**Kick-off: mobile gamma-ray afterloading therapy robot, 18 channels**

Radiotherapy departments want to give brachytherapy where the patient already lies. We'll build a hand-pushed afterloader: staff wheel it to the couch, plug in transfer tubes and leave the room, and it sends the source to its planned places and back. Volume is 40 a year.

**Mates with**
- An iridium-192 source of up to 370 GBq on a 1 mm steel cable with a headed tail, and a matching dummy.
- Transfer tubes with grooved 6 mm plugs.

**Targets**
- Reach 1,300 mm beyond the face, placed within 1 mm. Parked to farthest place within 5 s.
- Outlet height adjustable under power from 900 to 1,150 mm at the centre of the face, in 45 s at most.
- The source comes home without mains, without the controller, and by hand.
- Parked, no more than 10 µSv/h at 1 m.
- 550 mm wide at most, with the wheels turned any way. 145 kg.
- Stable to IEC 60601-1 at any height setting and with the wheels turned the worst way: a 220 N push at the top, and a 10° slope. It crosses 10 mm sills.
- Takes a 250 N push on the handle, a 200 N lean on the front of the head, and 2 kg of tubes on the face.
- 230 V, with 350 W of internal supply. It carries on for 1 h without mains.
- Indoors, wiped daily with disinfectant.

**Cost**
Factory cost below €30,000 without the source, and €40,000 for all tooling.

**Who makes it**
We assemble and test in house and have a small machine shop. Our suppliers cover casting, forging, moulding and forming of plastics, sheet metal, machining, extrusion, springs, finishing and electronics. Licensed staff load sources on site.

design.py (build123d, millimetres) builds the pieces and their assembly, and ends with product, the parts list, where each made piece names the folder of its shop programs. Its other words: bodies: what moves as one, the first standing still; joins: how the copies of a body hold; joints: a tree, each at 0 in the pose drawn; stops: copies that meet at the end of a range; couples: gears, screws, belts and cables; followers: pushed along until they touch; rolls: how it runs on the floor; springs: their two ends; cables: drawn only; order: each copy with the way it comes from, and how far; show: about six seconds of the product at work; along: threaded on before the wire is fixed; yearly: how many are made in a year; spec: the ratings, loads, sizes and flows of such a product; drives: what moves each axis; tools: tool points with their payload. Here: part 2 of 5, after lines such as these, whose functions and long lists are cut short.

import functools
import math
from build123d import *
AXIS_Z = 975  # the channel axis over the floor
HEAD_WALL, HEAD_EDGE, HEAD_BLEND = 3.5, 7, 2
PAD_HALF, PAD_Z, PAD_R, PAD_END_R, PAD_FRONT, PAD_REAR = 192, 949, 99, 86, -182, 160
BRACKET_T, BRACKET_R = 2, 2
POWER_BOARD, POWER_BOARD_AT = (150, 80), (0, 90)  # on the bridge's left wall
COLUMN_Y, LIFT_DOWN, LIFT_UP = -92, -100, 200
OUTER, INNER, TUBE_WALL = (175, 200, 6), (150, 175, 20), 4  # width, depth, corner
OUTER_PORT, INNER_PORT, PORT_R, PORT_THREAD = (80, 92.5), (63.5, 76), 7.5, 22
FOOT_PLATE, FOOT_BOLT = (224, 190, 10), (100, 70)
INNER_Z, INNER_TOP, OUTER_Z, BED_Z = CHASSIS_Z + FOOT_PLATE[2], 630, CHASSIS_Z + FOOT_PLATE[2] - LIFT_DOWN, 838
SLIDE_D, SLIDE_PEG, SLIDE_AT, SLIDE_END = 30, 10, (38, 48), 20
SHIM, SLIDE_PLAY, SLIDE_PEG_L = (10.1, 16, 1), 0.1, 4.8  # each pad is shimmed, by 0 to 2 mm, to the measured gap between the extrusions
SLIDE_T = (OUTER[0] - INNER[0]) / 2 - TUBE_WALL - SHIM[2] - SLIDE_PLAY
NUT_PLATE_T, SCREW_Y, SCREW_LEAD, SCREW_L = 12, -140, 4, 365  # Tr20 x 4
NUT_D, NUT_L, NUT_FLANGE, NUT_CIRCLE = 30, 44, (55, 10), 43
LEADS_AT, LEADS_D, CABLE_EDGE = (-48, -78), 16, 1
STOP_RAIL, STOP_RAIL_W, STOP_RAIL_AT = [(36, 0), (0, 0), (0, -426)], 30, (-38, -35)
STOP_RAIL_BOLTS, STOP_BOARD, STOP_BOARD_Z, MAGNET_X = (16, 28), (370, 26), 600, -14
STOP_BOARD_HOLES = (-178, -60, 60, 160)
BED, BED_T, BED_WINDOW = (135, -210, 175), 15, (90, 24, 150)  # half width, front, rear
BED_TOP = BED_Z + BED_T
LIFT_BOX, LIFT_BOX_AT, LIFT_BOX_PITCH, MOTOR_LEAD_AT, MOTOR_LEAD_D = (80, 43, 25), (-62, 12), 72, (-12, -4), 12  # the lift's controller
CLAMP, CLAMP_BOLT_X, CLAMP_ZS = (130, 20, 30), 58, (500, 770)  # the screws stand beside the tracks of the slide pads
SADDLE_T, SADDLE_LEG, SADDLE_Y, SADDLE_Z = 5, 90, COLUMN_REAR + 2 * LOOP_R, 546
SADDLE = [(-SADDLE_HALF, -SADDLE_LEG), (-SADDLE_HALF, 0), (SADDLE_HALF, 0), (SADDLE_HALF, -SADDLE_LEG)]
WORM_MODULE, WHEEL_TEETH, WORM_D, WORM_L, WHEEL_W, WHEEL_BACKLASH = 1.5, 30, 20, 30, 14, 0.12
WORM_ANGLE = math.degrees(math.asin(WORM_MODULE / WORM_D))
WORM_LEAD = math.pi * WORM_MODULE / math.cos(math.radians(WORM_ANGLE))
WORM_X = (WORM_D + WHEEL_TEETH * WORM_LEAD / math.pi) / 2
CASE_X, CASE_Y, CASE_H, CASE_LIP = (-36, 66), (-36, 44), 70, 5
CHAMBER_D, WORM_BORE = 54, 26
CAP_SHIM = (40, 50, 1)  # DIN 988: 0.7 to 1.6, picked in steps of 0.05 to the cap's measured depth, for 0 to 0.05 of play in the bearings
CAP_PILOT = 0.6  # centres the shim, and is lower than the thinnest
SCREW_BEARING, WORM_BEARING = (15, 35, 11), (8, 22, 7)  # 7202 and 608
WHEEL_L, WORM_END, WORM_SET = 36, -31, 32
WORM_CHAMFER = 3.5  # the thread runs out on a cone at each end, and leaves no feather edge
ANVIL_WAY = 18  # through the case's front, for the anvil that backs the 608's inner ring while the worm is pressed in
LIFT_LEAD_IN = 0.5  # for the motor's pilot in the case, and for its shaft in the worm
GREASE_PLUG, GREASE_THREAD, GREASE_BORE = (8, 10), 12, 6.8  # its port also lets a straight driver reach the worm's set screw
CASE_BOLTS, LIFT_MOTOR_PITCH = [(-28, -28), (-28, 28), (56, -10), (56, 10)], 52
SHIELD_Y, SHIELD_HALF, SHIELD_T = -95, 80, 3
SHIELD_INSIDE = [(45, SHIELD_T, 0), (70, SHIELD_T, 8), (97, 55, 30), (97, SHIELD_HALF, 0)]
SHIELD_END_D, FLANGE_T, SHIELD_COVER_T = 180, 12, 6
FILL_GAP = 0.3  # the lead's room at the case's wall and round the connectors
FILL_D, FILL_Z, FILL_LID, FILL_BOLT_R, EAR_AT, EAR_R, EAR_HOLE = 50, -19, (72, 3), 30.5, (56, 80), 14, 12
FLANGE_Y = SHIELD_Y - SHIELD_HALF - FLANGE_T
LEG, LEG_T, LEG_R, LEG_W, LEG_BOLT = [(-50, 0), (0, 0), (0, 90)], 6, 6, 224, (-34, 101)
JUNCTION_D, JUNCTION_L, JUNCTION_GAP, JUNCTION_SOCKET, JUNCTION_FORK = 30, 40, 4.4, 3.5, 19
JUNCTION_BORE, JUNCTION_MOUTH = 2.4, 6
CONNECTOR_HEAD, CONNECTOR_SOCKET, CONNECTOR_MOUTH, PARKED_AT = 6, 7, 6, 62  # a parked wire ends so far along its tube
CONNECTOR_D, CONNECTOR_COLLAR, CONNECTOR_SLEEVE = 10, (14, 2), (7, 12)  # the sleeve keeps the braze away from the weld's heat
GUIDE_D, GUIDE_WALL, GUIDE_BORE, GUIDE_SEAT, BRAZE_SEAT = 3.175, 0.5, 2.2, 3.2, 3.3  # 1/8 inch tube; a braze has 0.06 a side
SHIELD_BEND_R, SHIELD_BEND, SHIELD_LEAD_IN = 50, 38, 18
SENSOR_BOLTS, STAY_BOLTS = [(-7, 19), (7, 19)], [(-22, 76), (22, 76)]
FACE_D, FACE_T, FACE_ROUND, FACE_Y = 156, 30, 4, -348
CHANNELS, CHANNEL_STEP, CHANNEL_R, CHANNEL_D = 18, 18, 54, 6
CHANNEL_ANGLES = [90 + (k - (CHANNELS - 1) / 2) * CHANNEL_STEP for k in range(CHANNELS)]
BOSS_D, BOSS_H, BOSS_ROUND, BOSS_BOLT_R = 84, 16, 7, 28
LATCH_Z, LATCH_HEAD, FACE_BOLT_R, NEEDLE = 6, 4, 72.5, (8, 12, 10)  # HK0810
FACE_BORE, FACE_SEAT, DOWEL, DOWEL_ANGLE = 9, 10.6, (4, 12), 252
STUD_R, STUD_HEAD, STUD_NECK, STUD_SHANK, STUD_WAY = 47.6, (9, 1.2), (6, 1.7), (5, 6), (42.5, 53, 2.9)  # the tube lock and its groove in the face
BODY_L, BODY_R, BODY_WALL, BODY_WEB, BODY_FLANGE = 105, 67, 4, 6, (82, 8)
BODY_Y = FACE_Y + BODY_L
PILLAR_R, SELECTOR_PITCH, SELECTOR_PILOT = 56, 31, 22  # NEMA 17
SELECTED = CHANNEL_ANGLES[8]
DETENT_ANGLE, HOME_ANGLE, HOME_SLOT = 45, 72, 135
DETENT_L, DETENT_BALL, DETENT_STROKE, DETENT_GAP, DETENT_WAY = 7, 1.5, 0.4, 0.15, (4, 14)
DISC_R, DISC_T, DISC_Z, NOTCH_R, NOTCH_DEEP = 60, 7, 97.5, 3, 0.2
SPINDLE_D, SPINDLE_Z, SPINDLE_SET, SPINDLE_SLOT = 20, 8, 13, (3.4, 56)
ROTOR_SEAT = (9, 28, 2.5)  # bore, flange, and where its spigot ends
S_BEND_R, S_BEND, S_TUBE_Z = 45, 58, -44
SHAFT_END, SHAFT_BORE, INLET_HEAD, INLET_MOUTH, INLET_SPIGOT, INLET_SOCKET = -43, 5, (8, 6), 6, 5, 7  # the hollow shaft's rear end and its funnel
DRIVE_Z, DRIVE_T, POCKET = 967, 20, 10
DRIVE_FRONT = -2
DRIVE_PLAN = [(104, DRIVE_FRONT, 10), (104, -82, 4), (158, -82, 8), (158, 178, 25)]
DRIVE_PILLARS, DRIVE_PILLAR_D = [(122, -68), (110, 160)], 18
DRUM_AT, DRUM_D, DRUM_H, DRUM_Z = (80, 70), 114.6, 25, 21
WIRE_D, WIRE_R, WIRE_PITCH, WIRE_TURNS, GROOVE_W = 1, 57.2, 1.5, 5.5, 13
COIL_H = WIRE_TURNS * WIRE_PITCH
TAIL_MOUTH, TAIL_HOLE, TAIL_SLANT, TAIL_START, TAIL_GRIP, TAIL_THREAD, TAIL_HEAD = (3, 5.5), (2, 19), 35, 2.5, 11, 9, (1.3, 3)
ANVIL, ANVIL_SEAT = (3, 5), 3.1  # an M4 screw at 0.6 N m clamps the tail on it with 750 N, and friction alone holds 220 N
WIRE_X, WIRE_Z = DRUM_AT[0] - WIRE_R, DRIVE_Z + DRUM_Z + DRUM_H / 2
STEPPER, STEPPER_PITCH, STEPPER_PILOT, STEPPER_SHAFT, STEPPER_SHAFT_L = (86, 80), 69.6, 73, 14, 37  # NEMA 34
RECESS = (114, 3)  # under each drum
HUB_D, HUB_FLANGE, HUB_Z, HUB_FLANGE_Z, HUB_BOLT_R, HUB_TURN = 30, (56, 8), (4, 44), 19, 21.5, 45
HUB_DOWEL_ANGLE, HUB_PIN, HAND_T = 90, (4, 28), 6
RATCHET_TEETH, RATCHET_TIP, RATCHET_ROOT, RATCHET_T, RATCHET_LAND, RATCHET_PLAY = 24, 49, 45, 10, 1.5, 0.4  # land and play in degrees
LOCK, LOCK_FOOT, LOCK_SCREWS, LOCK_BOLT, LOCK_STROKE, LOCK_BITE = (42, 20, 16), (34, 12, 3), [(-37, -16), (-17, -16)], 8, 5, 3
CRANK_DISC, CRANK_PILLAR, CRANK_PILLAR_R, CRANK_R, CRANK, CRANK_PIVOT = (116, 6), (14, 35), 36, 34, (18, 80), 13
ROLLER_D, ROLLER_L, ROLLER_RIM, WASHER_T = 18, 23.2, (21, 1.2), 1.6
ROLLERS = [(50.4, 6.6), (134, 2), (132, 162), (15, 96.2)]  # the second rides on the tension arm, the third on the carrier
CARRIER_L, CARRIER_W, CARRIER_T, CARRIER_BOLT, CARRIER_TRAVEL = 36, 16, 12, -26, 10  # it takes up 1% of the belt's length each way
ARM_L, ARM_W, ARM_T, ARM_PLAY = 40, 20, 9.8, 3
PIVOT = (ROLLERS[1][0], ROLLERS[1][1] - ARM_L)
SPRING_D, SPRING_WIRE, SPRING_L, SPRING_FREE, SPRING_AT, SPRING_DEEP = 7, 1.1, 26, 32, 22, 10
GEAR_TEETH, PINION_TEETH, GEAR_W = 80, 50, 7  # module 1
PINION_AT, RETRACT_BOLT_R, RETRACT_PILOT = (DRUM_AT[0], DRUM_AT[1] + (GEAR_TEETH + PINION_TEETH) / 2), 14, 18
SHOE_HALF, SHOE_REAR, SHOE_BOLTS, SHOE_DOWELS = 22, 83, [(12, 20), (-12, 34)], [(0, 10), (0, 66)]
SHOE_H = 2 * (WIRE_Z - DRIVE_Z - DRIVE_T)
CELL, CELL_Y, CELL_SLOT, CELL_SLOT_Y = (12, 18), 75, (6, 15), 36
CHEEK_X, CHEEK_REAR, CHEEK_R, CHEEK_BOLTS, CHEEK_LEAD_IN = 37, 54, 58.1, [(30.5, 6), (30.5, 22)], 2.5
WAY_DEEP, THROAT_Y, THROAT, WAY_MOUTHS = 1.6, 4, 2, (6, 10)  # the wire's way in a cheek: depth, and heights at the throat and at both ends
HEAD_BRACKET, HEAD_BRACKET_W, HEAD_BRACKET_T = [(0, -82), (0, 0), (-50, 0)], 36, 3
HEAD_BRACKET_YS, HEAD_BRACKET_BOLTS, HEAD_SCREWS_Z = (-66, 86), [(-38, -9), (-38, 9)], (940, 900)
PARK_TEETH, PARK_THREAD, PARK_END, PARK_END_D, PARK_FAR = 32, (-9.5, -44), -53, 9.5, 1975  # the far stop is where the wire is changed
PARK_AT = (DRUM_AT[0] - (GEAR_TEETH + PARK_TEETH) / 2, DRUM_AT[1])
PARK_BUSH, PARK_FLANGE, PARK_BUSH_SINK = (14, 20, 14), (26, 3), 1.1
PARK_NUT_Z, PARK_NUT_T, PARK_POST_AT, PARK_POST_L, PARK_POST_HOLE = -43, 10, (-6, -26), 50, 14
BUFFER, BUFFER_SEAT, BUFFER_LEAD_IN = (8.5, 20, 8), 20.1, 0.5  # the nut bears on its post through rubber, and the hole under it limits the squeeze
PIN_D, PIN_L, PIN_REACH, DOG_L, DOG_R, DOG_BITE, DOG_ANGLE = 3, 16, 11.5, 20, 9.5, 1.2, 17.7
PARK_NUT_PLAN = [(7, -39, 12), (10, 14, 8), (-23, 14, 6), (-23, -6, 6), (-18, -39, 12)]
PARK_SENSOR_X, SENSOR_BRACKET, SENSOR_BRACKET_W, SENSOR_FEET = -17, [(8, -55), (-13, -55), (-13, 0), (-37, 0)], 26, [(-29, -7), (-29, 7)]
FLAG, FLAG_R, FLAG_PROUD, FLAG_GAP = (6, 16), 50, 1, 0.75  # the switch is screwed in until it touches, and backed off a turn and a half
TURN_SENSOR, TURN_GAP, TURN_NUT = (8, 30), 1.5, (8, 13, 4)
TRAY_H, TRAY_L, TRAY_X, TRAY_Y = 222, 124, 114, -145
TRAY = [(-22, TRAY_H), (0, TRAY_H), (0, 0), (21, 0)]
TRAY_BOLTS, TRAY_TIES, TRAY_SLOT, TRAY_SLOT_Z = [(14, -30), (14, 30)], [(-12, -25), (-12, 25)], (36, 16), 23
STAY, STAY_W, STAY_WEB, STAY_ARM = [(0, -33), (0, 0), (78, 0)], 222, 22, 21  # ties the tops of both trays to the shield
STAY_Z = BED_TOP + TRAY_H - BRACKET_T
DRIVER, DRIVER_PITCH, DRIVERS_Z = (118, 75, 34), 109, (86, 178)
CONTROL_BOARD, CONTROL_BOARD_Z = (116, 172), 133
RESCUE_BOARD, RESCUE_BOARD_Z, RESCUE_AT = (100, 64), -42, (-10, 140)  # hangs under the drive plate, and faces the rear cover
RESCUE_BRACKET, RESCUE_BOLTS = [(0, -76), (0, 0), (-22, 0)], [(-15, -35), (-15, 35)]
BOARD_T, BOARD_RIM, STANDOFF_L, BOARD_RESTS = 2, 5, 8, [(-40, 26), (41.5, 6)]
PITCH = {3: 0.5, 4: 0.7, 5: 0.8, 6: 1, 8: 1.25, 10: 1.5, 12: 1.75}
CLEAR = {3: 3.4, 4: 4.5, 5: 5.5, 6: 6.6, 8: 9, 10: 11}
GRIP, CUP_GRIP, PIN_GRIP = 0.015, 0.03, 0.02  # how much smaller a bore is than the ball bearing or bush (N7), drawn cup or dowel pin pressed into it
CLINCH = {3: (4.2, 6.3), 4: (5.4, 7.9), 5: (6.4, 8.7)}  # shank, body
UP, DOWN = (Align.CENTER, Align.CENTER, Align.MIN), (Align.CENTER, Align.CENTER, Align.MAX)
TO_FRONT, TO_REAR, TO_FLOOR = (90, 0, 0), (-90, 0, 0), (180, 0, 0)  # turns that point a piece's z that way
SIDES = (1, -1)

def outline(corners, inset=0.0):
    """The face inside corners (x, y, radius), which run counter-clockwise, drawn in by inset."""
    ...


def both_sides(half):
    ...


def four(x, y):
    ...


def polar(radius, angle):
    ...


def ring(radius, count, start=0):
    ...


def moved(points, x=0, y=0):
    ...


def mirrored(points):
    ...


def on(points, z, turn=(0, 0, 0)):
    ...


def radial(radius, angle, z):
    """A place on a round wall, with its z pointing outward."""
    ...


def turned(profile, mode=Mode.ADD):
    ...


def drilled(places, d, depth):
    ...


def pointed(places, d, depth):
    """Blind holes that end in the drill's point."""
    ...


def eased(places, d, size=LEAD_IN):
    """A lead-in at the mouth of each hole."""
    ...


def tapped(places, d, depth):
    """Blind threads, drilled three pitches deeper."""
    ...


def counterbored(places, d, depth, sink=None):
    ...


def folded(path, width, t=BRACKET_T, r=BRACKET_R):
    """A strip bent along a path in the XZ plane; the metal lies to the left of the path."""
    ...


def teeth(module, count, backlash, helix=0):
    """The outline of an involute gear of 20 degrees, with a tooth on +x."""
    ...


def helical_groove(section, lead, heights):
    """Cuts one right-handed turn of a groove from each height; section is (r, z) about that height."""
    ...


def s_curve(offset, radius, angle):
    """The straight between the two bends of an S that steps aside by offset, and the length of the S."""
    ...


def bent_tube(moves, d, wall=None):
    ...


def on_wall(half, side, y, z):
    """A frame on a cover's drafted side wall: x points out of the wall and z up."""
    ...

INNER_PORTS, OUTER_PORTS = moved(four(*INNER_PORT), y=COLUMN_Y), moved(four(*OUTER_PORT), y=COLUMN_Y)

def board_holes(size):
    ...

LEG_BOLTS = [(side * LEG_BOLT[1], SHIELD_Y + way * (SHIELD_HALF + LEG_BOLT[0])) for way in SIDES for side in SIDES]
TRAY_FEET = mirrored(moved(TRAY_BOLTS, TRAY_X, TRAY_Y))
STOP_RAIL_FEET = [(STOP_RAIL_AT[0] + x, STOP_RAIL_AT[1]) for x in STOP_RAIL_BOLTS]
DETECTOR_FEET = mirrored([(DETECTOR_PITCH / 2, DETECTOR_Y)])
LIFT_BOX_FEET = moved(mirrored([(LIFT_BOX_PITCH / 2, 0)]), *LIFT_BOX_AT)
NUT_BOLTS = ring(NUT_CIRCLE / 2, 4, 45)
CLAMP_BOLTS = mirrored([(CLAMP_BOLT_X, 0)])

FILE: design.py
def make_cable_saddle():  # between the handle's sockets; the loop's fixed end hangs from it
    with BuildPart() as saddle:
        folded(SADDLE, CLAMP[1], SADDLE_T, SADDLE_T)
        drilled(on(CLAMP_BOLTS, SADDLE_T), 4, SADDLE_T)
    return saddle.part


def make_slide_pad():
    r, peg = SLIDE_D / 2, SLIDE_PEG / 2 + 0.04
    with BuildPart() as pad:
        turned([(0, -SLIDE_PEG_L), (peg - 0.5, -SLIDE_PEG_L), (peg, 0.5 - SLIDE_PEG_L), (peg, 0), (r, 0), (r, SLIDE_T - 1), (r - 2, SLIDE_T), (0, SLIDE_T)])
    return pad.part


def make_foot_plate():
    w, d, t = FOOT_PLATE
    with BuildPart() as plate:
        with BuildSketch():
            RectangleRounded(w, d, 6)
            with Locations(*four(*FOOT_BOLT), *four(*INNER_PORT)):
                Circle(CLEAR[8] / 2, mode=Mode.SUBTRACT)
        extrude(amount=t)
    return plate.part


def make_nut_plate():
    t = NUT_PLATE_T
    with BuildPart() as plate:
        with BuildSketch():
            with Locations((0, COLUMN_Y)):
                RectangleRounded(*INNER)
            with Locations((STOP_RAIL_AT[0] + 6.5, STOP_RAIL_AT[1])):
                RectangleRounded(23, STOP_RAIL_W + 10, 5, mode=Mode.SUBTRACT)
        extrude(amount=t)
        drilled(on([(0, SCREW_Y)], t), NUT_D + 0.6, t)  # the nut finds its place on the screw
        drilled(on(INNER_PORTS, t), CLEAR[8], t)
        drilled(on(moved(NUT_BOLTS, y=SCREW_Y), t), 6, t)
        pointed(on([(MAGNET_X, STOP_RAIL_AT[1])], t), 6.1, 3)
    return plate.part


def bed_window():
    half, front, rear = BED_WINDOW
    return outline(both_sides([(half, front, 15), (half, rear, 15)]))


def make_bed_plate():
    half, front, rear = BED
    with BuildPart() as plate:
        extrude(outline(both_sides([(half, front, 6), (half, rear, 10)])), BED_T)
        extrude(bed_window(), BED_T, mode=Mode.SUBTRACT)
        drilled(on([(0, SCREW_Y)], BED_T), 30, BED_T)
        for at, d in ((LEADS_AT, LEADS_D), (MOTOR_LEAD_AT, MOTOR_LEAD_D)):
            drilled(on([at], BED_T), d, BED_T)
            eased(on([at], BED_T) + on([at], 0, TO_FLOOR), d, CABLE_EDGE)
        counterbored(on(OUTER_PORTS, BED_T), 8, BED_T)
        counterbored(on(moved(CASE_BOLTS, y=SCREW_Y), BED_T), 6, BED_T)
        counterbored(on(LEG_BOLTS + mirrored(DRIVE_PILLARS), 0, TO_FLOOR), 6, BED_T)
        counterbored(on(TRAY_FEET, 0, TO_FLOOR), 4, BED_T)
        tapped(on(STOP_RAIL_FEET, 0, TO_FLOOR) + on(DETECTOR_FEET + LIFT_BOX_FEET, BED_T), 4, 9.5)
    return plate.part


GREASE_PORT = Location((CASE_X[1], WORM_SET, CASE_H / 2), (0, 90, 0))
GREASE_PORT_L = CASE_X[1] - WORM_X - WORM_BORE / 2 + 1


def make_gear_case():
    seat = CASE_LIP + SCREW_BEARING[2]
    mouth = Location((WORM_X, CASE_Y[1], CASE_H / 2), TO_REAR)
    with BuildPart() as case:
        extrude(outline([(CASE_X[0], CASE_Y[0]), (CASE_X[1], CASE_Y[0]), (CASE_X[1], CASE_Y[1]), (CASE_X[0], CASE_Y[1])]), CASE_H)
        for d, depth in ((CHAMBER_D, CASE_H - seat), (SCREW_BEARING[1] - GRIP, CASE_H - CASE_LIP), (29, CASE_H)):
            drilled(on([(0, 0)], CASE_H), d, depth)
        for d, depth in ((WORM_BORE, -WORM_END - WORM_BEARING[2]), (WORM_BEARING[1] - GRIP, -WORM_END), (ANVIL_WAY, -CASE_Y[0])):
            drilled([mouth], d, CASE_Y[1] + depth)
        eased([mouth], WORM_BORE, LIFT_LEAD_IN)
        tapped([GREASE_PORT], GREASE_PLUG[0], GREASE_THREAD)
        drilled([GREASE_PORT], GREASE_BORE, GREASE_PORT_L)
        tapped(on(CASE_BOLTS, CASE_H), 6, 13)
        tapped([mouth * Pos(x, y) for x, y in four(LIFT_MOTOR_PITCH / 2, LIFT_MOTOR_PITCH / 2)], 5, 9.5)
    return case.part


def make_bearing_cap():  # slides in the chamber until the bearings seat; its shim bears on the bed plate
    r, seat, pilot = CHAMBER_D / 2 - 0.02, (SCREW_BEARING[1] - GRIP) / 2, CAP_SHIM[0] / 2 - 0.1
    h = CASE_H - CASE_LIP - SCREW_BEARING[2] - WHEEL_L - CAP_SHIM[2]
    with BuildPart() as cap:
        turned([(seat + 0.5, 0), (r - 0.5, 0), (r, 0.5), (r, h), (pilot, h), (pilot, h + CAP_PILOT), (14.5, h + CAP_PILOT), (14.5, SCREW_BEARING[2]), (seat, SCREW_BEARING[2]), (seat, 0.5)])
    return cap.part


def worm_blank():
    journal, shoulder, tip, end = WORM_BEARING[0] / 2, WORM_END + WORM_BEARING[2], WORM_D / 2 + WORM_MODULE, CASE_Y[1] - 3
    with BuildPart() as worm:
        turned([(0, WORM_END), (journal - 0.4, WORM_END), (journal, WORM_END + 0.4), (journal, shoulder), (6, shoulder), (6, shoulder + 1), (8, shoulder + 1),
                (8, -WORM_L / 2), (tip, WORM_CHAMFER - WORM_L / 2), (tip, WORM_L / 2 - WORM_CHAMFER), (8, WORM_L / 2), (8, end), (0, end)])
        pointed(on([(0, 0)], end), 8, 21)
        eased(on([(0, 0)], end), 8, LIFT_LEAD_IN)
    return worm.part


def make_worm():
    root, over = WORM_D / 2 - 1.2 * WORM_MODULE, WORM_D / 2 + WORM_MODULE + 0.5
    gap = lambda r: WORM_LEAD / 4 + 0.03 + (r - WORM_D / 2) * math.tan(math.radians(20))
    with BuildPart() as worm:
        add(worm_blank())
        helical_groove([(root, -gap(root)), (over, -gap(over)), (over, gap(over)), (root, gap(root))], WORM_LEAD, [(k + 0.5) * WORM_LEAD for k in range(-5, 4)])
        drilled([radial(8, 0, WORM_SET)], 4, 5)
    return worm.part


WHEEL_MID = CASE_H / 2 - CASE_LIP - SCREW_BEARING[2]


def wheel_blank():
    tip, bore, low, high = WORM_X - WORM_D / 2 + WORM_MODULE, SCREW_BEARING[0] / 2 + 0.015, WHEEL_MID - WHEEL_W / 2, WHEEL_MID + WHEEL_W / 2
    with BuildPart() as wheel:
        turned([(bore + 0.4, 0), (13, 0), (13, low), (tip, low), (tip, high), (13, high), (13, WHEEL_L), (bore + 0.4, WHEEL_L), (bore, WHEEL_L - 0.4), (bore, 0.4)])
    return wheel.part


def keyway(width, reach, length):
    with Locations((0, 0, -1)):
        Box(reach, width, length + 2, align=(Align.MIN, Align.CENTER, Align.MIN), mode=Mode.SUBTRACT)


def make_worm_wheel():
    twist = math.degrees(WHEEL_W * math.tan(math.radians(WORM_ANGLE)) / (WORM_X - WORM_D / 2))
    low = (0, 0, WHEEL_MID - WHEEL_W / 2)
    rim = Location(low, (0, 0, -twist / 2)) * teeth(WORM_MODULE, WHEEL_TEETH, WHEEL_BACKLASH, WORM_ANGLE)
    with BuildPart() as wheel:
        add(wheel_blank())
        Cylinder(13, WHEEL_L, align=UP, mode=Mode.INTERSECT)
        add(Solid.extrude_linear_with_rotation(rim.outer_wire(), low, (0, 0, WHEEL_W), twist) - Solid.make_cylinder(12, WHEEL_L))
        keyway(5, 9.8, WHEEL_L)  # DIN 6885
    return wheel.part


def make_end_stop_rail():
    with BuildPart() as rail:
        folded(STOP_RAIL, STOP_RAIL_W)
        drilled(on([(x, 0) for x in STOP_RAIL_BOLTS], 0), CLEAR[4], BRACKET_T)
        drilled([Location((BRACKET_T, 0, STOP_BOARD_Z - BED_Z + z), (0, 90, 0)) for z in STOP_BOARD_HOLES], CLINCH[3][0], BRACKET_T)
    return rail.part


def bare_board(size, holes):
    with BuildPart() as board:
        with BuildSketch():
            Rectangle(*size)
            with Locations(*holes):
                Circle(1.6, mode=Mode.SUBTRACT)
        extrude(amount=BOARD_T)
    return board.part


def plug_place(size, edge, along):
    """A place at a board's edge, with x pointing outward."""
    return Rot(0, 0, edge) * Pos(size[edge // 90 % 2] / 2, along)


def make_end_stop_board():
    return bare_board(STOP_BOARD, [(x, 0) for x in STOP_BOARD_HOLES])


def make_power_board():
    return bare_board(POWER_BOARD, board_holes(POWER_BOARD))


def make_control_board():
    return bare_board(CONTROL_BOARD, board_holes(CONTROL_BOARD))


def make_rescue_board():
    return bare_board(RESCUE_BOARD, board_holes(RESCUE_BOARD))


def make_rescue_bracket():
    with BuildPart() as bracket:
        folded(RESCUE_BRACKET, RESCUE_BOARD[0])
        drilled(on(RESCUE_BOLTS, 0), CLEAR[4], BRACKET_T)
        drilled([Location((0, y, z), (0, 90, 0)) for y, z in moved(board_holes(RESCUE_BOARD), y=RESCUE_BOARD_Z)], CLINCH[3][0], BRACKET_T)
    return bracket.part


def make_tray():
    wall = lambda points: [Location((BRACKET_T, y, z), (0, 90, 0)) for y, z in points]
    with BuildPart() as tray:
        folded(TRAY, TRAY_L)
        drilled(on(TRAY_BOLTS, BRACKET_T) + wall(mirrored([(DRIVER_PITCH / 2, z) for z in DRIVERS_Z])), CLINCH[4][0], BRACKET_T)
        drilled(wall(moved(board_holes(CONTROL_BOARD), y=CONTROL_BOARD_Z)), CLINCH[3][0], BRACKET_T)
        drilled(on(TRAY_TIES, TRAY_H + BRACKET_T), CLEAR[5], BRACKET_T)
        with BuildSketch(Plane.YZ):  # for two leads
            with Locations((0, TRAY_SLOT_Z)):
                SlotOverall(*TRAY_SLOT)
        extrude(amount=BRACKET_T, mode=Mode.SUBTRACT)
    return tray.part


STAY_NUTS = [(y - FLANGE_Y, -x) for x, y in mirrored(moved(TRAY_TIES, TRAY_X, TRAY_Y))]


def make_tray_stay():
    half, end = STAY_W / 2 - STAY_ARM, STAY[-1][0] + 1
    with BuildPart() as stay:
        folded(STAY, STAY_W)
        extrude(outline([(STAY_WEB, -half, 10), (end, -half, 0), (end, half, 0), (STAY_WEB, half, 10)]), BRACKET_T, mode=Mode.SUBTRACT)  # for the shield's belly
        drilled(on(STAY_NUTS, BRACKET_T), CLINCH[4][0], BRACKET_T)
        drilled([Location((0, x, AXIS_Z + z - STAY_Z), (0, 90, 0)) for x, z in STAY_BOLTS], CLEAR[4] + 0.5, BRACKET_T)
    return stay.part

def make_sensor_bracket():
    with BuildPart() as bracket:
        folded(SENSOR_BRACKET, SENSOR_BRACKET_W)
        drilled(on(SENSOR_FEET, 0), CLEAR[4], BRACKET_T)
        drilled(on([(0, 0)], SENSOR_BRACKET[0][1]), TURN_SENSOR[0] + 0.5, BRACKET_T)
    return bracket.part


def make_head_bracket():
    with BuildPart() as bracket:
        folded(HEAD_BRACKET, HEAD_BRACKET_W, HEAD_BRACKET_T, HEAD_BRACKET_T)
        drilled(on(HEAD_BRACKET_BOLTS, 0), CLEAR[4] + 0.5, HEAD_BRACKET_T)
        drilled([Location((0, 0, z - DRIVE_Z), (0, 90, 0)) for z in HEAD_SCREWS_Z], CLINCH[4][0], HEAD_BRACKET_T)
    return bracket.part



PILLARS = ring(PILLAR_R, 4, 45)
INLETS = mirrored([(WIRE_X, WIRE_Z - AXIS_Z)])
TUBE_START_Y = FLANGE_Y + JUNCTION_L - JUNCTION_SOCKET
TUBE_END_Y = SHIELD_Y + SHIELD_HALF - CONNECTOR_SLEEVE[1] + CONNECTOR_SOCKET
TUBE_OFFSET = math.hypot(*INLETS[0])
# The source's tube runs straight into the junction's outlet; the dummy's is the same piece, swung aside about its inlet
TUBE_SWING = math.degrees(2 * math.asin(JUNCTION_GAP / 2 / TUBE_OFFSET))
TUBE_STARTS = [Vector(0, 0), Vector(*INLETS[1]) - Vector(*INLETS[1]).rotate(Axis.Z, -TUBE_SWING)]
SHIELD_S = s_curve(TUBE_OFFSET, SHIELD_BEND_R, SHIELD_BEND)
SHIELD_TUBE = [SHIELD_LEAD_IN, (SHIELD_BEND, SHIELD_BEND_R), SHIELD_S[0], (-SHIELD_BEND, SHIELD_BEND_R), TUBE_END_Y - TUBE_START_Y - SHIELD_LEAD_IN - SHIELD_S[1]]
SHIELD_TUBES = [Location(Plane((p.X, TUBE_START_Y, AXIS_Z + p.Y), (x - p.X, 0, z - p.Y), (0, 1, 0))) for p, (x, z) in zip(TUBE_STARTS, INLETS)]
JUNCTION_SOCKETS = on([(p.X, p.Y) for p in TUBE_STARTS], 0, TO_FLOOR)


def make_shield_half():
    inside = SHIELD_INSIDE
    with BuildPart() as half:
        beyond = [(inside[-1][0], SHIELD_HALF + 10), (0, SHIELD_HALF + 10), (0, SHIELD_T)]
        with BuildSketch(Plane.XZ):
            add(outline(inside[1:-1] + beyond, -SHIELD_T))
            add(outline(inside[1:-1] + beyond), mode=Mode.SUBTRACT)
            with Locations((inside[0][0], 0)):
                Rectangle(SHIELD_END_D, SHIELD_HALF, align=Align.MIN, mode=Mode.INTERSECT)
        revolve(axis=Axis.Z)
    return half.part


def shield_end():
    """An end plate, with two ears for the hoist's shackles."""
    with BuildSketch() as end:
        Circle(SHIELD_END_D / 2)
        with Locations(*mirrored([EAR_AT])):
            Circle(EAR_R)
        fillet([v for v in end.vertices() if v.Y > 1 and abs(math.hypot(v.X, v.Y) - SHIELD_END_D / 2) < 0.01], 8)
        with Locations(*mirrored([EAR_AT])):
            Circle(EAR_HOLE / 2, mode=Mode.SUBTRACT)
    return end.sketch


def make_shield_flange():
    with BuildPart() as flange:
        extrude(shield_end(), FLANGE_T)
        drilled(on([(0, 0)], FLANGE_T), JUNCTION_D + 0.1, FLANGE_T)
        eased(on([(0, 0)], FLANGE_T), JUNCTION_D + 0.1, 0.5)
        drilled(on(PILLARS, FLANGE_T), 6, FLANGE_T)
        tapped(on(SENSOR_BOLTS, FLANGE_T), 3, 6.5)
        tapped(on(STAY_BOLTS, FLANGE_T), 4, 7.5)
    return flange.part


FILL_BOLTS = ring(FILL_BOLT_R, 3, 90)


def make_shield_cover():
    with BuildPart() as cover:
        extrude(shield_end(), SHIELD_COVER_T)
        drilled(on(INLETS, SHIELD_COVER_T), CONNECTOR_D + 0.2, SHIELD_COVER_T)
        drilled(on([(0, FILL_Z)], SHIELD_COVER_T), FILL_D, SHIELD_COVER_T)
        drilled(on(moved(FILL_BOLTS, y=FILL_Z), SHIELD_COVER_T), 4, SHIELD_COVER_T)
    return cover.part


def make_fill_lid():
    with BuildPart() as lid:
        Cylinder(FILL_LID[0] / 2, FILL_LID[1], align=UP)
        drilled(on(FILL_BOLTS, FILL_LID[1]), CLEAR[4], FILL_LID[1])
    return lid.part


def make_shield_leg():
    with BuildPart() as leg:
        folded(LEG, LEG_W, LEG_T, LEG_R)
        drilled([Location((1, 0, AXIS_Z - BED_TOP), (0, 90, 0))], SHIELD_END_D - 22, LEG_T + 2)
        drilled(on([(LEG_BOLT[0], side * LEG_BOLT[1]) for side in SIDES], LEG_T), 6, LEG_T)
    return leg.part


def make_shield_tube():
    return bent_tube(SHIELD_TUBE, GUIDE_D, GUIDE_WALL)


def junction_forks():
    """Start and direction of the two bores that run together; a new source's tail goes straight on into its own."""
    return [(p + Vector(0, 0, JUNCTION_SOCKET), (Vector(0, 0, JUNCTION_FORK) - p).normalized()) for p in TUBE_STARTS]


def funnel_length(mouth, bore=GUIDE_BORE):
    return (mouth - bore) / 2 / math.tan(math.radians(30))


def make_junction():  # its funnel takes a new source's tail up to 2.3 mm off the middle
    r = JUNCTION_D / 2
    with BuildPart() as block:
        turned([(0, 0), (r, 0), (r, JUNCTION_L - 0.5), (r - 0.5, JUNCTION_L), (JUNCTION_MOUTH / 2, JUNCTION_L), (0, JUNCTION_L - funnel_length(JUNCTION_MOUTH, 0))])
        pointed(JUNCTION_SOCKETS, BRAZE_SEAT, JUNCTION_SOCKET)
        eased(JUNCTION_SOCKETS, BRAZE_SEAT)
        pointed([Location(Plane(start, z_dir=-way)) for start, way in junction_forks()], GUIDE_BORE, JUNCTION_FORK)
        pointed(on([(0, 0)], JUNCTION_L), JUNCTION_BORE, JUNCTION_L - JUNCTION_SOCKET - JUNCTION_FORK + 2)
    return block.part


def make_tube_connector():
    """Brazed to its tube in the open; the cover goes over it onto the collar, and is welded to it from outside.
    Its funnel faces the wire drive across a gap, and takes 1.5 mm of offset."""
    r, collar, sleeve, head = CONNECTOR_D / 2, CONNECTOR_COLLAR[0] / 2, CONNECTOR_SLEEVE[0] / 2, CONNECTOR_HEAD
    seat, neck, back = -SHIELD_COVER_T, -SHIELD_COVER_T - CONNECTOR_COLLAR[1], -SHIELD_COVER_T - CONNECTOR_SLEEVE[1]
    with BuildPart() as bush:
        turned([(GUIDE_BORE / 2, back), (sleeve, back), (sleeve, neck), (collar, neck), (collar, seat), (r, seat), (r, head - 1), (r - 1, head),
                (CONNECTOR_MOUTH / 2, head), (GUIDE_BORE / 2, head - funnel_length(CONNECTOR_MOUTH))])
        pointed(on([(0, 0)], back, TO_FLOOR), BRAZE_SEAT, CONNECTOR_SOCKET)
        eased(on([(0, 0)], back, TO_FLOOR), BRAZE_SEAT)
    return bush.part


def make_lead_fill():
    """Cast in the preheated case, flange down, and frozen from below: air leaves, and the shrinkage is fed, through a heated riser on the cover's opening.
    The riser is sawn off, and the shield scanned for voids before its lid is screwed on. Drawn about the shield's middle, with the product's axes."""
    half = [(r - FILL_GAP, z + FILL_GAP * (z > 0), f) for r, z, f in [(SHIELD_INSIDE[0][0], 0, 0), *SHIELD_INSIDE[:-1]]]  # it shrinks from the wall
    corners = [(r, z - SHIELD_HALF, f) for r, z, f in half] + [(r, SHIELD_HALF - z, f) for r, z, f in half[::-1]]
    with BuildPart() as lead:
        revolve(outline([(0, -SHIELD_HALF), *corners, (0, SHIELD_HALF)], 0), Axis.Y)
        drilled([Location((0, -SHIELD_HALF, 0), TO_FRONT)], JUNCTION_D + 0.1, JUNCTION_L - FLANGE_T)
        for d, depth in (CONNECTOR_COLLAR, CONNECTOR_SLEEVE):
            drilled([Location((x, SHIELD_HALF, z), TO_REAR) for x, z in INLETS], d + 2 * FILL_GAP, depth + FILL_GAP)
        with Locations(Location((0, SHIELD_HALF, FILL_Z), TO_REAR)):
            Cylinder(FILL_D / 2 - FILL_GAP, SHIELD_COVER_T - 1, align=UP)
        add([Pos(0, -SHIELD_Y, -AXIS_Z) * place * bent_tube(SHIELD_TUBE, GUIDE_SEAT + 0.1) for place in SHIELD_TUBES], mode=Mode.SUBTRACT)
    return lead.part


# ---------------------------------------------------------------- channel face and selector

NEEDLE_SEAT = NEEDLE[1] - CUP_GRIP
FACE_BOLTS, BOSS_BOLTS = ring(FACE_BOLT_R, 4), ring(BOSS_BOLT_R, 3, 90)
SELECTOR_BOLTS = four(SELECTOR_PITCH / 2, SELECTOR_PITCH / 2)
DOWEL_AT = polar(FACE_BOLT_R, DOWEL_ANGLE)
SENSE_Z = DISC_Z + DISC_T / 2
SELECTOR_S = s_curve(CHANNEL_R, S_BEND_R, S_BEND)
S_TUBE = [DISC_Z - SELECTOR_S[1] - S_TUBE_Z, (S_BEND, S_BEND_R), SELECTOR_S[0], (-S_BEND, S_BEND_R), DISC_T]


def face_blank():
    r, bore = FACE_D / 2, NEEDLE_SEAT / 2
    with BuildPart() as face:
        turned([(bore + 0.5, 0), (r - 0.5, 0), (r, 0.5), (r, FACE_T, FACE_ROUND), (FACE_BORE / 2, FACE_T), (FACE_BORE / 2, FACE_SEAT), (bore, FACE_SEAT), (bore, 0.5)])
    return face.part


def make_channel_face():
    r = FACE_D / 2
    with BuildPart() as face:
        add(face_blank())
        outlets = on([polar(CHANNEL_R, a) for a in CHANNEL_ANGLES], FACE_T)
        drilled(outlets, CHANNEL_D, FACE_T)
        eased(outlets, CHANNEL_D)
        turned([(STUD_WAY[0], 0), (STUD_WAY[1], 0), STUD_WAY[1:], STUD_WAY[::2]], Mode.SUBTRACT)
        drilled([radial(r, a, LATCH_Z) for a in CHANNEL_ANGLES], 5, r - CHANNEL_R)  # tube latches
        counterbored(on(BOSS_BOLTS, 0, TO_FLOOR), 4, FACE_T, 16)
        tapped(on(FACE_BOLTS, 0, TO_FLOOR), 4, 9.5)
        drilled(on([DOWEL_AT], 0, TO_FLOOR), DOWEL[0] - PIN_GRIP, DOWEL[1] / 2 + 1)
        pointed(on([DOWEL_AT], 0, TO_FLOOR), DOWEL[0] - 0.2, DOWEL[1] / 2 + 1.5)
    return face.part


def make_centre_boss():
    r, pilot = BOSS_D / 2, FACE_BORE / 2 - 0.03
    with BuildPart() as boss:
        turned([(0, -4), (pilot - 0.5, -4), (pilot, -3.5), (pilot, 0), (r, 0), (r, BOSS_H - 1, BOSS_ROUND), (0, BOSS_H)])
        tapped(on(BOSS_BOLTS, 0, TO_FLOOR), 4, 7.5)
    return boss.part


def make_selector_body():
    pilot, inside, (rim, t), seat = SELECTOR_PILOT / 2 + 0.015, BODY_R - BODY_WALL, BODY_FLANGE, FACE_D / 2 + 0.03
    with BuildPart() as body:
        turned([(pilot, 0), (BODY_R - 1, 0), (BODY_R, 1), (BODY_R, BODY_L - t), (rim, BODY_L - t), (rim, BODY_L + 2), (seat + 0.5, BODY_L + 2), (seat, BODY_L + 1.5),
                (seat, BODY_L), (inside, BODY_L), (inside, BODY_WEB), (pilot, BODY_WEB)])
        drilled(on(SELECTOR_BOLTS, BODY_WEB), CLEAR[3], BODY_WEB)
        drilled(on(PILLARS, BODY_WEB), CLEAR[6], BODY_WEB)
        drilled(on(FACE_BOLTS, BODY_L), CLEAR[4], t)
        drilled(on([DOWEL_AT], BODY_L), DOWEL[0] + 0.1, t)
        drilled([radial(rim, HOME_ANGLE, SENSE_Z)], 5, rim - inside + 1)
        drilled([radial(rim, DETENT_ANGLE, SENSE_Z)], 3, rim - inside + 1)
        pointed([radial(rim, DETENT_ANGLE, SENSE_Z)], *DETENT_WAY)
        drilled([radial(BODY_R, SELECTED + 180, SPINDLE_SET)], 8, BODY_WALL + 1)  # for the key of the spindle's set screw
    return body.part


def pillar(d, length, bore):
    turned([(bore / 2, 0), (d / 2 - 0.5, 0), (d / 2, 0.5), (d / 2, length - 0.5), (d / 2 - 0.5, length), (bore / 2, length)])


def make_selector_pillar():
    with BuildPart() as post:
        pillar(16, FLANGE_Y - BODY_Y, 7)
    return post.part


def make_rotor_seat():  # the spindle is pushed home on it, which leaves the disc and the lock stud 0.5 clear of the face
    bore, rim, low, r = ROTOR_SEAT[0] / 2, ROTOR_SEAT[1] / 2, ROTOR_SEAT[2], SELECTOR_PILOT / 2 + 0.055
    with BuildPart() as seat:
        turned([(bore, low), (r - 0.5, low), (r, low + 0.5), (r, BODY_WEB), (rim, BODY_WEB), (rim, SPINDLE_Z), (bore, SPINDLE_Z)])
    return seat.part


def make_selector_spindle():
    r, seat, journal, top = SPINDLE_D / 2, 6.015, NEEDLE[0] / 2, DISC_Z + DISC_T
    with BuildPart() as spindle:
        turned([(0, SPINDLE_Z), (r, SPINDLE_Z), (r, DISC_Z), (seat, DISC_Z), (seat, top - 0.5), (seat - 0.5, top), (journal, top), (journal, top + 11), (journal - 0.5, top + 11.5), (0, top + 11.5)])
        pointed(on([(0, 0)], SPINDLE_Z, TO_FLOOR), 8, 11.5)
        with BuildSketch(Plane.YZ.offset(-SPINDLE_SLOT[0] / 2)):  # the S-tube leaves through this slot
            with Locations((0, SPINDLE_SLOT[1] / 2)):
                SlotOverall(SPINDLE_SLOT[1], SPINDLE_SLOT[0], rotation=90)
        extrude(amount=SPINDLE_D, mode=Mode.SUBTRACT)
        drilled([radial(r, 180, SPINDLE_SET)], 4, 7)
    return spindle.part


def make_selector_disc():
    stations = [k * CHANNEL_STEP for k in range(360 // CHANNEL_STEP) if k * CHANNEL_STEP != HOME_SLOT + CHANNEL_STEP / 2]
    with BuildPart() as disc:
        with BuildSketch():
            Circle(DISC_R)
            with Locations(*[polar(DISC_R + NOTCH_R - NOTCH_DEEP, a) for a in stations]):
                Circle(NOTCH_R, mode=Mode.SUBTRACT)
            with Locations(Location(polar(DISC_R, HOME_SLOT), HOME_SLOT)):
                SlotCenterToCenter(6, 6, mode=Mode.SUBTRACT)
            with Locations(*ring(32, 4, 45)):
                Circle(13, mode=Mode.SUBTRACT)
        extrude(amount=DISC_T)
        drilled(on([(0, 0)], DISC_T), 12, DISC_T)
        drilled(on([(CHANNEL_R, 0)], DISC_T), GUIDE_SEAT, DISC_T)
        eased(on([(CHANNEL_R, 0)], 0, TO_FLOOR), GUIDE_SEAT)
        drilled(on([(STUD_R, 0)], DISC_T), STUD_SHANK[0], DISC_T)
        eased(on([(STUD_R, 0)], DISC_T), STUD_SHANK[0])
    return disc.part


def make_lock_stud():
    """Its head turns 1.1 mm into the groove of the selected tube's plug, which can't be pulled out until the wire is back and the selector has moved on."""
    (head, t), (neck, h), r, back = STUD_HEAD, STUD_NECK, STUD_SHANK[0] / 2 + 0.015, -STUD_SHANK[1]
    with BuildPart() as stud:
        turned([(0, back), (r - 0.3, back), (r, back + 0.3), (r, 0), (neck / 2, 0), (neck / 2, h), (head / 2, h), (head / 2, h + t), (0, h + t)])
    return stud.part


def make_s_tube():
    return bent_tube(S_TUBE, GUIDE_D, GUIDE_WALL)


def make_selector_funnel():  # leads the wire from the junction into the S-tube, whose end it centres
    head, back, spigot = INLET_HEAD[0] / 2, -INLET_HEAD[1], SHAFT_BORE / 2 - 0.02
    with BuildPart() as funnel:
        turned([(INLET_MOUTH / 2, back), (head, back), (head, 0), (spigot, 0), (spigot, INLET_SPIGOT), (GUIDE_BORE / 2, INLET_SPIGOT), (GUIDE_BORE / 2, back + funnel_length(INLET_MOUTH))])
        pointed(on([(0, 0)], INLET_SPIGOT), GUIDE_SEAT + 0.1, INLET_SOCKET)
        eased(on([(0, 0)], INLET_SPIGOT), GUIDE_SEAT + 0.1)
    return funnel.part



DRUMS = mirrored([DRUM_AT])
STEPPER_BOLTS = [p for at in DRUMS for p in moved(four(STEPPER_PITCH / 2, STEPPER_PITCH / 2), *at)]
RETRACT_BOLTS = ring(RETRACT_BOLT_R, 4, 45)
HEAD_BRACKETS = [on_wall(PAD_HALF - HEAD_WALL, side, y, DRIVE_Z) for y in HEAD_BRACKET_YS for side in SIDES]
HEAD_BRACKET_FEET = [tuple((place * Pos(*bolt)).position)[:2] for place in HEAD_BRACKETS for bolt in HEAD_BRACKET_BOLTS]
GUIDE_FEET = SHOE_BOLTS + mirrored(CHEEK_BOLTS)
CARRIER_FEET = mirrored(moved([ROLLERS[2]], y=CARRIER_BOLT))
PARK_SENSOR_AT, FLAG_AT = (PARK_AT[0] + PARK_SENSOR_X, PARK_AT[1]), (DRUM_AT[0], DRUM_AT[1] - FLAG_R)
RESCUE_FEET = [(RESCUE_AT[0] - y, RESCUE_AT[1] + x) for x, y in RESCUE_BOLTS]
HUB_PIN_HOLE = radial(HUB_D / 2, 90, STEPPER_SHAFT_L + HUB_PIN[0] / 2)  # the hub is pushed home until this pin lies on the shaft's end
HUB_DOWEL, DRUM_DOWEL = polar(HUB_BOLT_R, HUB_DOWEL_ANGLE), polar(HUB_BOLT_R, HUB_DOWEL_ANGLE + HUB_TURN)
DRUM_SEAT = HUB_FLANGE_Z + HUB_FLANGE[1] - DRUM_Z - DRUM_H / 2
CRANK_PILLARS = ring(CRANK_PILLAR_R, 2, 90)
LOCK_AT = (DRUM_AT[0] - RATCHET_TIP + LOCK_BITE - LOCK_STROKE, DRUM_AT[1] - LOCK_BOLT / 2)
HANDED = [Rot(0, 90 - 90 * side, 0) for side in SIDES]  # turned over for the dummy side
PARK_POST = (PARK_AT[0] + PARK_POST_AT[0], PARK_AT[1] + PARK_POST_AT[1])
DRUM_BOLTS, GEAR_BOLTS = ring(HUB_BOLT_R, 2, 90), ring(HUB_BOLT_R, 2)
SPRING_X, SPRING_Y = PIVOT[0] - ARM_W / 2 + SPRING_DEEP - SPRING_L, PIVOT[1] + SPRING_AT


def drive_pockets():
    """The pockets for the gears, and for each tension arm with its spring."""
    x0, x1, y0, y1 = PIVOT[0] - ARM_W / 2 - ARM_PLAY, PIVOT[0] + ARM_W / 2 + ARM_PLAY, PIVOT[1] - 13, ROLLERS[1][1] + 13
    arm = outline([(x0, y0, 6), (x1, y0, 6), (x1, y1, 6), (x0, y1, 6), (x0, SPRING_Y + 8, 0), (SPRING_X, SPRING_Y + 8, 4.5), (SPRING_X, SPRING_Y - 8, 4.5), (x0, SPRING_Y - 8, 0)])
    with BuildSketch() as pockets:
        add([arm, arm.mirror(Plane.YZ)])
        with Locations(DRUM_AT):
            Circle(GEAR_TEETH / 2 + 3)
        with Locations(PINION_AT):
            Circle(PINION_TEETH / 2 + 3)
        with Locations(PARK_AT):
            Circle(PARK_TEETH / 2 + 3)
    return pockets.sketch


def carrier_plan(travel=0, play=0):
    return Pos(0, -CARRIER_L / 2) * SlotCenterToCenter(CARRIER_L + travel, CARRIER_W + play, rotation=90, mode=Mode.PRIVATE)


def carrier_pockets():
    return [Pos(*at, DRIVE_T) * carrier_plan(CARRIER_TRAVEL, 0.2) for at in mirrored([ROLLERS[2]])]


def make_drive_plate():
    floor, slides = DRIVE_T - POCKET, carrier_pockets()
    with BuildPart() as plate:
        extrude(outline(both_sides(DRIVE_PLAN)), DRIVE_T)
        extrude(Pos(0, 0, floor) * drive_pockets(), POCKET, dir=(0, 0, 1), mode=Mode.SUBTRACT)
        for pocket in slides:
            extrude(pocket, CARRIER_T, dir=(0, 0, -1), mode=Mode.SUBTRACT)
        drilled(on(DRUMS, DRIVE_T), *RECESS)
        drilled(on(DRUMS, DRIVE_T), STEPPER_PILOT + 0.1, DRIVE_T)
        drilled(on([PINION_AT], floor), RETRACT_PILOT + 0.1, floor)
        drilled(on([PARK_AT], floor), PARK_BUSH[1] - GRIP, floor)
        drilled(on([PARK_AT], floor), PARK_FLANGE[0] + 1, PARK_BUSH_SINK)
        drilled(on(mirrored([ROLLERS[1]]), floor), 14, floor)
        drilled(on(STEPPER_BOLTS + mirrored([ROLLERS[0], ROLLERS[3], PIVOT]) + [PARK_POST], DRIVE_T), 6, DRIVE_T)
        drilled(on(CARRIER_FEET + [FLAG_AT], DRIVE_T), 5, DRIVE_T)
        drilled(on(SHOE_DOWELS, DRIVE_T), DOWEL[0] - PIN_GRIP, DOWEL[1] / 2 + 1)
        pointed(on(SHOE_DOWELS, DRIVE_T), DOWEL[0] - 0.2, DOWEL[1] / 2 + 1.5)
        counterbored(on(moved(RETRACT_BOLTS, *PINION_AT), floor), 3, floor)
        counterbored(on(mirrored(DRIVE_PILLARS), DRIVE_T), 6, DRIVE_T)
        tapped(on(GUIDE_FEET, DRIVE_T) + on(HEAD_BRACKET_FEET + RESCUE_FEET + moved(SENSOR_FEET, *PARK_SENSOR_AT), 0, TO_FLOOR), 4, 9.5)
    return plate.part


def make_drive_pillar():
    length = DRIVE_Z - BED_TOP
    with BuildPart() as post:
        pillar(DRIVE_PILLAR_D, length, 0)
        tapped(on([(0, 0)], length) + on([(0, 0)], 0, TO_FLOOR), 6, 14)
    return post.part


def make_drum_hub():
    bore, r, rim, (low, high), top = STEPPER_SHAFT / 2 + 0.015, HUB_D / 2 - 0.03, HUB_FLANGE[0] / 2, HUB_Z, HUB_FLANGE_Z + HUB_FLANGE[1]
    with BuildPart() as hub:
        turned([(bore + 0.5, low), (r - 0.5, low), (r, low + 0.5), (r, HUB_FLANGE_Z), (rim, HUB_FLANGE_Z), (rim, top), (r, top), (r, high - 0.5), (r - 0.5, high), (bore, high), (bore, low + 0.5)])
        keyway(5, 9.3, high)  # DIN 6885
        drilled(on(ring(HUB_BOLT_R, 4, HUB_TURN), top), 4, HUB_FLANGE[1])
        drilled(on([HUB_DOWEL], top), DOWEL[0] - PIN_GRIP, HUB_FLANGE[1])
        drilled([radial(rim, 180, top - HUB_FLANGE[1] / 2)], 5, rim - 5)
        drilled([HUB_PIN_HOLE], HUB_PIN[0] - PIN_GRIP, HUB_D)
    return hub.part


# A wire's tail slants into the drum: low on one side, high on the other, so that the drum serves either hand
TAIL = Location(Plane((WIRE_R, 0, -COIL_H / 2), z_dir=(*polar(1, 90 - TAIL_SLANT), 0)))
TAIL_HOLES = [hand * TAIL * Pos(0, 0, TAIL_START) for hand in HANDED]
TAIL_SCREWS = [tuple((hand * TAIL * Pos(0, 0, -TAIL_GRIP)).position) for hand in HANDED]
ANVIL_FLOORS = [Pos(x, y, z - WIRE_D / 2 - ANVIL[1]) for x, y, z in TAIL_SCREWS]
FLAG_HOLE = Location((0, -FLAG_R, -DRUM_H / 2), TO_FLOOR)


def drum_blank():
    r, relief, h, seat = DRUM_D / 2, WIRE_R - 1.4, DRUM_H / 2, DRUM_SEAT
    with BuildPart() as drum:
        turned([(HUB_D / 2 + 0.05, seat), (HUB_FLANGE[0] / 2 + 0.5, seat), (HUB_FLANGE[0] / 2 + 0.5, -h), (relief, -h), (relief, -GROOVE_W / 2), (r, r - relief - GROOVE_W / 2),
                (r, relief - r + GROOVE_W / 2), (relief, GROOVE_W / 2), (relief, h), (HUB_D / 2 + 0.05, h)])
    return drum.part


GROOVE_ROOT, GROOVE_TIP = WIRE_R - 0.7, 0.4


def make_drum():  # it grows 0.01 mm per kelvin more than the wire that it has paid out
    over, ((x0, y0, _), (x1, y1, _)) = DRUM_D / 2 + 0.1, TAIL_SCREWS
    gap = lambda r: GROOVE_TIP / 2 + (r - GROOVE_ROOT) * math.tan(math.radians(30))
    with BuildPart() as drum:
        add(drum_blank())
        helical_groove([(GROOVE_ROOT, -gap(GROOVE_ROOT)), (over, -gap(over)), (over, gap(over)), (GROOVE_ROOT, gap(GROOVE_ROOT))], WIRE_PITCH, [k * WIRE_PITCH - COIL_H / 2 for k in range(-2, 8)])
        drilled(on(DRUM_BOLTS, DRUM_H / 2), CLEAR[4], DRUM_H)
        pointed(on([DRUM_DOWEL], DRUM_SEAT, TO_FLOOR), DOWEL[0] + 0.1, DOWEL[1] / 2 + 1)
        pointed(TAIL_HOLES, *TAIL_MOUTH)
        pointed(TAIL_HOLES, *TAIL_HOLE)
        tapped([Pos(x0, y0, DRUM_H / 2 - COIL_H), Pos(x1, y1, DRUM_H / 2)], 4, TAIL_THREAD)  # both tail screws are reached from above
        pointed([Pos(x0, y0, DRUM_H / 2)], CLEAR[4], COIL_H)
        drilled([floor * Pos(0, 0, ANVIL[1]) for floor in ANVIL_FLOORS], ANVIL_SEAT, ANVIL[1])
        drilled([FLAG_HOLE], FLAG[0] - PIN_GRIP, FLAG[1] - FLAG_PROUD)
        pointed([FLAG_HOLE], FLAG[0] - 0.2, FLAG[1] - FLAG_PROUD + 0.5)
    return drum.part


def make_hand_grip():  # on the dummy drum
    with BuildPart() as grip:
        with BuildSketch():
            for side in SIDES:  # a finger hook at each end
                with Locations((-4, side * 38)):
                    Circle(17)
                    Circle(9, mode=Mode.SUBTRACT)
                with Locations((-20, side * 38)):
                    Rectangle(32, 18, mode=Mode.SUBTRACT)
            RectangleRounded(26, 58, 3)
            with Locations(*DRUM_BOLTS):
                Circle(CLEAR[4] / 2, mode=Mode.SUBTRACT)
        extrude(amount=HAND_T)
    return grip.part


def make_ratchet_wheel():
    """Unless the lock's bolt is drawn, the source drum turns only inward; parked, a tooth lies against the bolt."""
    step = 360 / RATCHET_TEETH
    tooth = ((RATCHET_TIP, -RATCHET_LAND), (RATCHET_TIP, 0), (RATCHET_ROOT, 0))
    with BuildPart() as wheel:
        extrude(outline([polar(r, k * step + a - RATCHET_PLAY) for k in range(RATCHET_TEETH) for r, a in tooth]), RATCHET_T, dir=(0, 0, 1))
        drilled(on([(0, 0)], RATCHET_T), HUB_D, RATCHET_T)
        drilled(on(DRUM_BOLTS, RATCHET_T), CLEAR[4], RATCHET_T)
        drilled(on(CRANK_PILLARS, RATCHET_T), 6, RATCHET_T)
    return wheel.part


def make_crank_pillar():
    with BuildPart() as post:
        pillar(*CRANK_PILLAR, CLEAR[6])
    return post.part


CRANK_HOLES = ((CRANK_PILLARS, CLEAR[6]), ([(CRANK_R, 0)], CLEAR[5]), ([TAIL_SCREWS[0][:2]], 4))  # the last is for the tail screw's key


def make_crank_disc():  # wider than the hatch, so that no finger reaches the lock
    d, t = CRANK_DISC
    with BuildPart() as disc:
        Cylinder(d / 2, t, align=UP)
        for points, hole in CRANK_HOLES:
            drilled(on(points, t), hole, t)
    return disc.part


def make_retraction_gear():
    with BuildPart() as gear:
        extrude(teeth(1, GEAR_TEETH, 0.1), GEAR_W)
        drilled(on([(0, 0)], GEAR_W), HUB_D, GEAR_W)
        drilled(on(GEAR_BOLTS, GEAR_W), CLEAR[4], GEAR_W)
    return gear.part


def make_retraction_pinion():
    with BuildPart() as pinion:
        extrude(teeth(1, PINION_TEETH, 0.1), GEAR_W)
        drilled(on([(0, 0)], GEAR_W), 8.03, GEAR_W)
        keyway(2.04, 5.1, GEAR_W)  # DIN 6885, D10
    return pinion.part


PARK_GEAR_Z = HUB_FLANGE_Z - GEAR_W
PARK_JOURNAL_Z = PARK_THREAD[0] + 3
PARK_TURN = PARK_FAR * GEAR_TEETH / PARK_TEETH
PARK_RISE = PARK_TURN / 360 * PITCH[12]
DOG_Z = PARK_NUT_Z + (PARK_NUT_T - DOG_L) / 2
PARK_PHASE = 180 / PARK_TEETH  # a gap faces the drum's gear
PARK_PINS = [radial(0, 90 - DOG_ANGLE - PARK_PHASE, DOG_Z + DOG_BITE - PIN_D / 2),
             radial(0, 90 + DOG_ANGLE - PARK_PHASE + PARK_TURN, DOG_Z + DOG_L + PARK_RISE - DOG_BITE + PIN_D / 2)]

def park_blank():
    tip, journal, end, (high, low) = PARK_TEETH / 2 + 1, PARK_BUSH[0] / 2 - 0.015, PARK_END_D / 2, PARK_THREAD
    with BuildPart() as spindle:
        turned([(0, PARK_END), (end - 0.5, PARK_END), (end, PARK_END + 0.5), (end, low), (6, low + 6 - end), (6, high), (end, high), (end, PARK_JOURNAL_Z),
                (journal - 0.5, PARK_JOURNAL_Z), (journal, PARK_JOURNAL_Z + 0.5), (journal, PARK_GEAR_Z), (tip, PARK_GEAR_Z), (tip, HUB_FLANGE_Z), (0, HUB_FLANGE_Z)])
    return spindle.part


def make_park_spindle():
    with BuildPart() as spindle:
        add(park_blank())
        extrude(Pos(0, 0, PARK_END) * teeth(1, PARK_TEETH, 0.1), HUB_FLANGE_Z - PARK_END, dir=(0, 0, 1), mode=Mode.INTERSECT)
        drilled([pin * Pos(0, 0, PARK_BUSH[0] / 2) for pin in PARK_PINS], PIN_D - PIN_GRIP, PARK_BUSH[0])
    return spindle.part


def make_park_nut():  # its wing is the turn sensor's target
    with BuildPart() as nut:
        extrude(outline(PARK_NUT_PLAN), PARK_NUT_T)
        for at, d in (((0, 0), 12), ((0, DOG_R), PIN_D - PIN_GRIP), (PARK_POST_AT, PARK_POST_HOLE)):
            drilled(on([at], PARK_NUT_T), d, PARK_NUT_T)
        drilled(on([PARK_POST_AT], PARK_NUT_T), BUFFER_SEAT, BUFFER[2])
        eased(on([PARK_POST_AT], PARK_NUT_T), BUFFER_SEAT, BUFFER_LEAD_IN)
    return nut.part


def make_belt_roller():
    r, bore, rim, t = ROLLER_D / 2, NEEDLE_SEAT / 2, ROLLER_RIM[0] / 2, ROLLER_RIM[1]
    with BuildPart() as roller:
        turned([(bore + 0.3, 0), (rim, 0), (rim, t), (r, t), (r, ROLLER_L - t), (rim, ROLLER_L - t), (rim, ROLLER_L), (bore + 0.3, ROLLER_L), (bore, ROLLER_L - 0.3), (bore, 0.3)])
    return roller.part


def make_tension_arm():
    with BuildPart() as arm:
        with BuildSketch():
            with Locations((0, ARM_L / 2)):
                SlotCenterToCenter(ARM_L, ARM_W, rotation=90)
        extrude(amount=ARM_T / 2, both=True)
        drilled(on([(0, 0)], ARM_T / 2), 8.03, ARM_T)
        drilled(on([(0, ARM_L)], ARM_T / 2), 6, ARM_T)
        drilled([Location((-ARM_W / 2, SPRING_AT, 0), (0, -90, 0))], SPRING_D + 0.5, SPRING_DEEP)
    return arm.part


def make_tension_spring():
    with BuildPart() as spring:
        Cylinder(SPRING_D / 2, SPRING_L, align=UP)
        Cylinder(SPRING_D / 2 - SPRING_WIRE, SPRING_L, align=UP, mode=Mode.SUBTRACT)
    return spring.part


def carrier_slot():
    return Pos(0, CARRIER_BOLT, CARRIER_T) * SlotCenterToCenter(CARRIER_TRAVEL, CLEAR[5], rotation=90, mode=Mode.PRIVATE)


def make_roller_carrier():  # slid until the tension arm stands in the middle of its play, and clamped
    plan, slot = carrier_plan(), carrier_slot()
    with BuildPart() as carrier:
        extrude(plan, CARRIER_T)
        extrude(slot, -CARRIER_T, mode=Mode.SUBTRACT)
        drilled(on([(0, 0)], CARRIER_T), 6, CARRIER_T)
    return carrier.part


CELL_BORE = Location((SHOE_HALF, CELL_Y, SHOE_H / 2), (0, 90, 0))


def cell_slot():
    return Pos(0, (CELL_SLOT_Y + CELL_Y) / 2, SHOE_H) * SlotCenterToCenter(CELL_Y - CELL_SLOT_Y, CELL_SLOT[0], rotation=90, mode=Mode.PRIVATE)


def make_wire_shoe():
    """Closes the wires' ways in both cheeks, and lifts off its dowels to lay them and the drums' tail holes open.
    A wire that meets an obstacle bows out where it leaves the belt, and presses on the load cell there."""
    slot = cell_slot()
    with BuildPart() as shoe:
        extrude(outline(both_sides([(SHOE_HALF, DRIVE_FRONT), (SHOE_HALF, SHOE_REAR)])), SHOE_H)
        chamfer(shoe.edges().filter_by(Axis.Z), 1)
        drilled([CELL_BORE], CELL[0] + 0.1, 2 * SHOE_HALF)
        extrude(slot, -CELL_SLOT[1], mode=Mode.SUBTRACT)  # for the cells' leads
        drilled(on(SHOE_BOLTS, SHOE_H), CLEAR[4], SHOE_H)
        pointed(on(SHOE_DOWELS, 0, TO_FLOOR), DOWEL[0] + 0.1, DOWEL[1] / 2 + 1)
        tapped(on(moved(LOCK_SCREWS, *LOCK_AT), SHOE_H), 4, 9.5)
    return shoe.part


def cheek_way():
    half = [(DRIVE_FRONT - 2, WAY_MOUTHS[0] / 2), (THROAT_Y, THROAT / 2), (CHEEK_REAR + 2, WAY_MOUTHS[1] / 2)]
    return Plane.YZ.offset(SHOE_HALF) * outline([(y, -z) for y, z in half] + half[::-1])
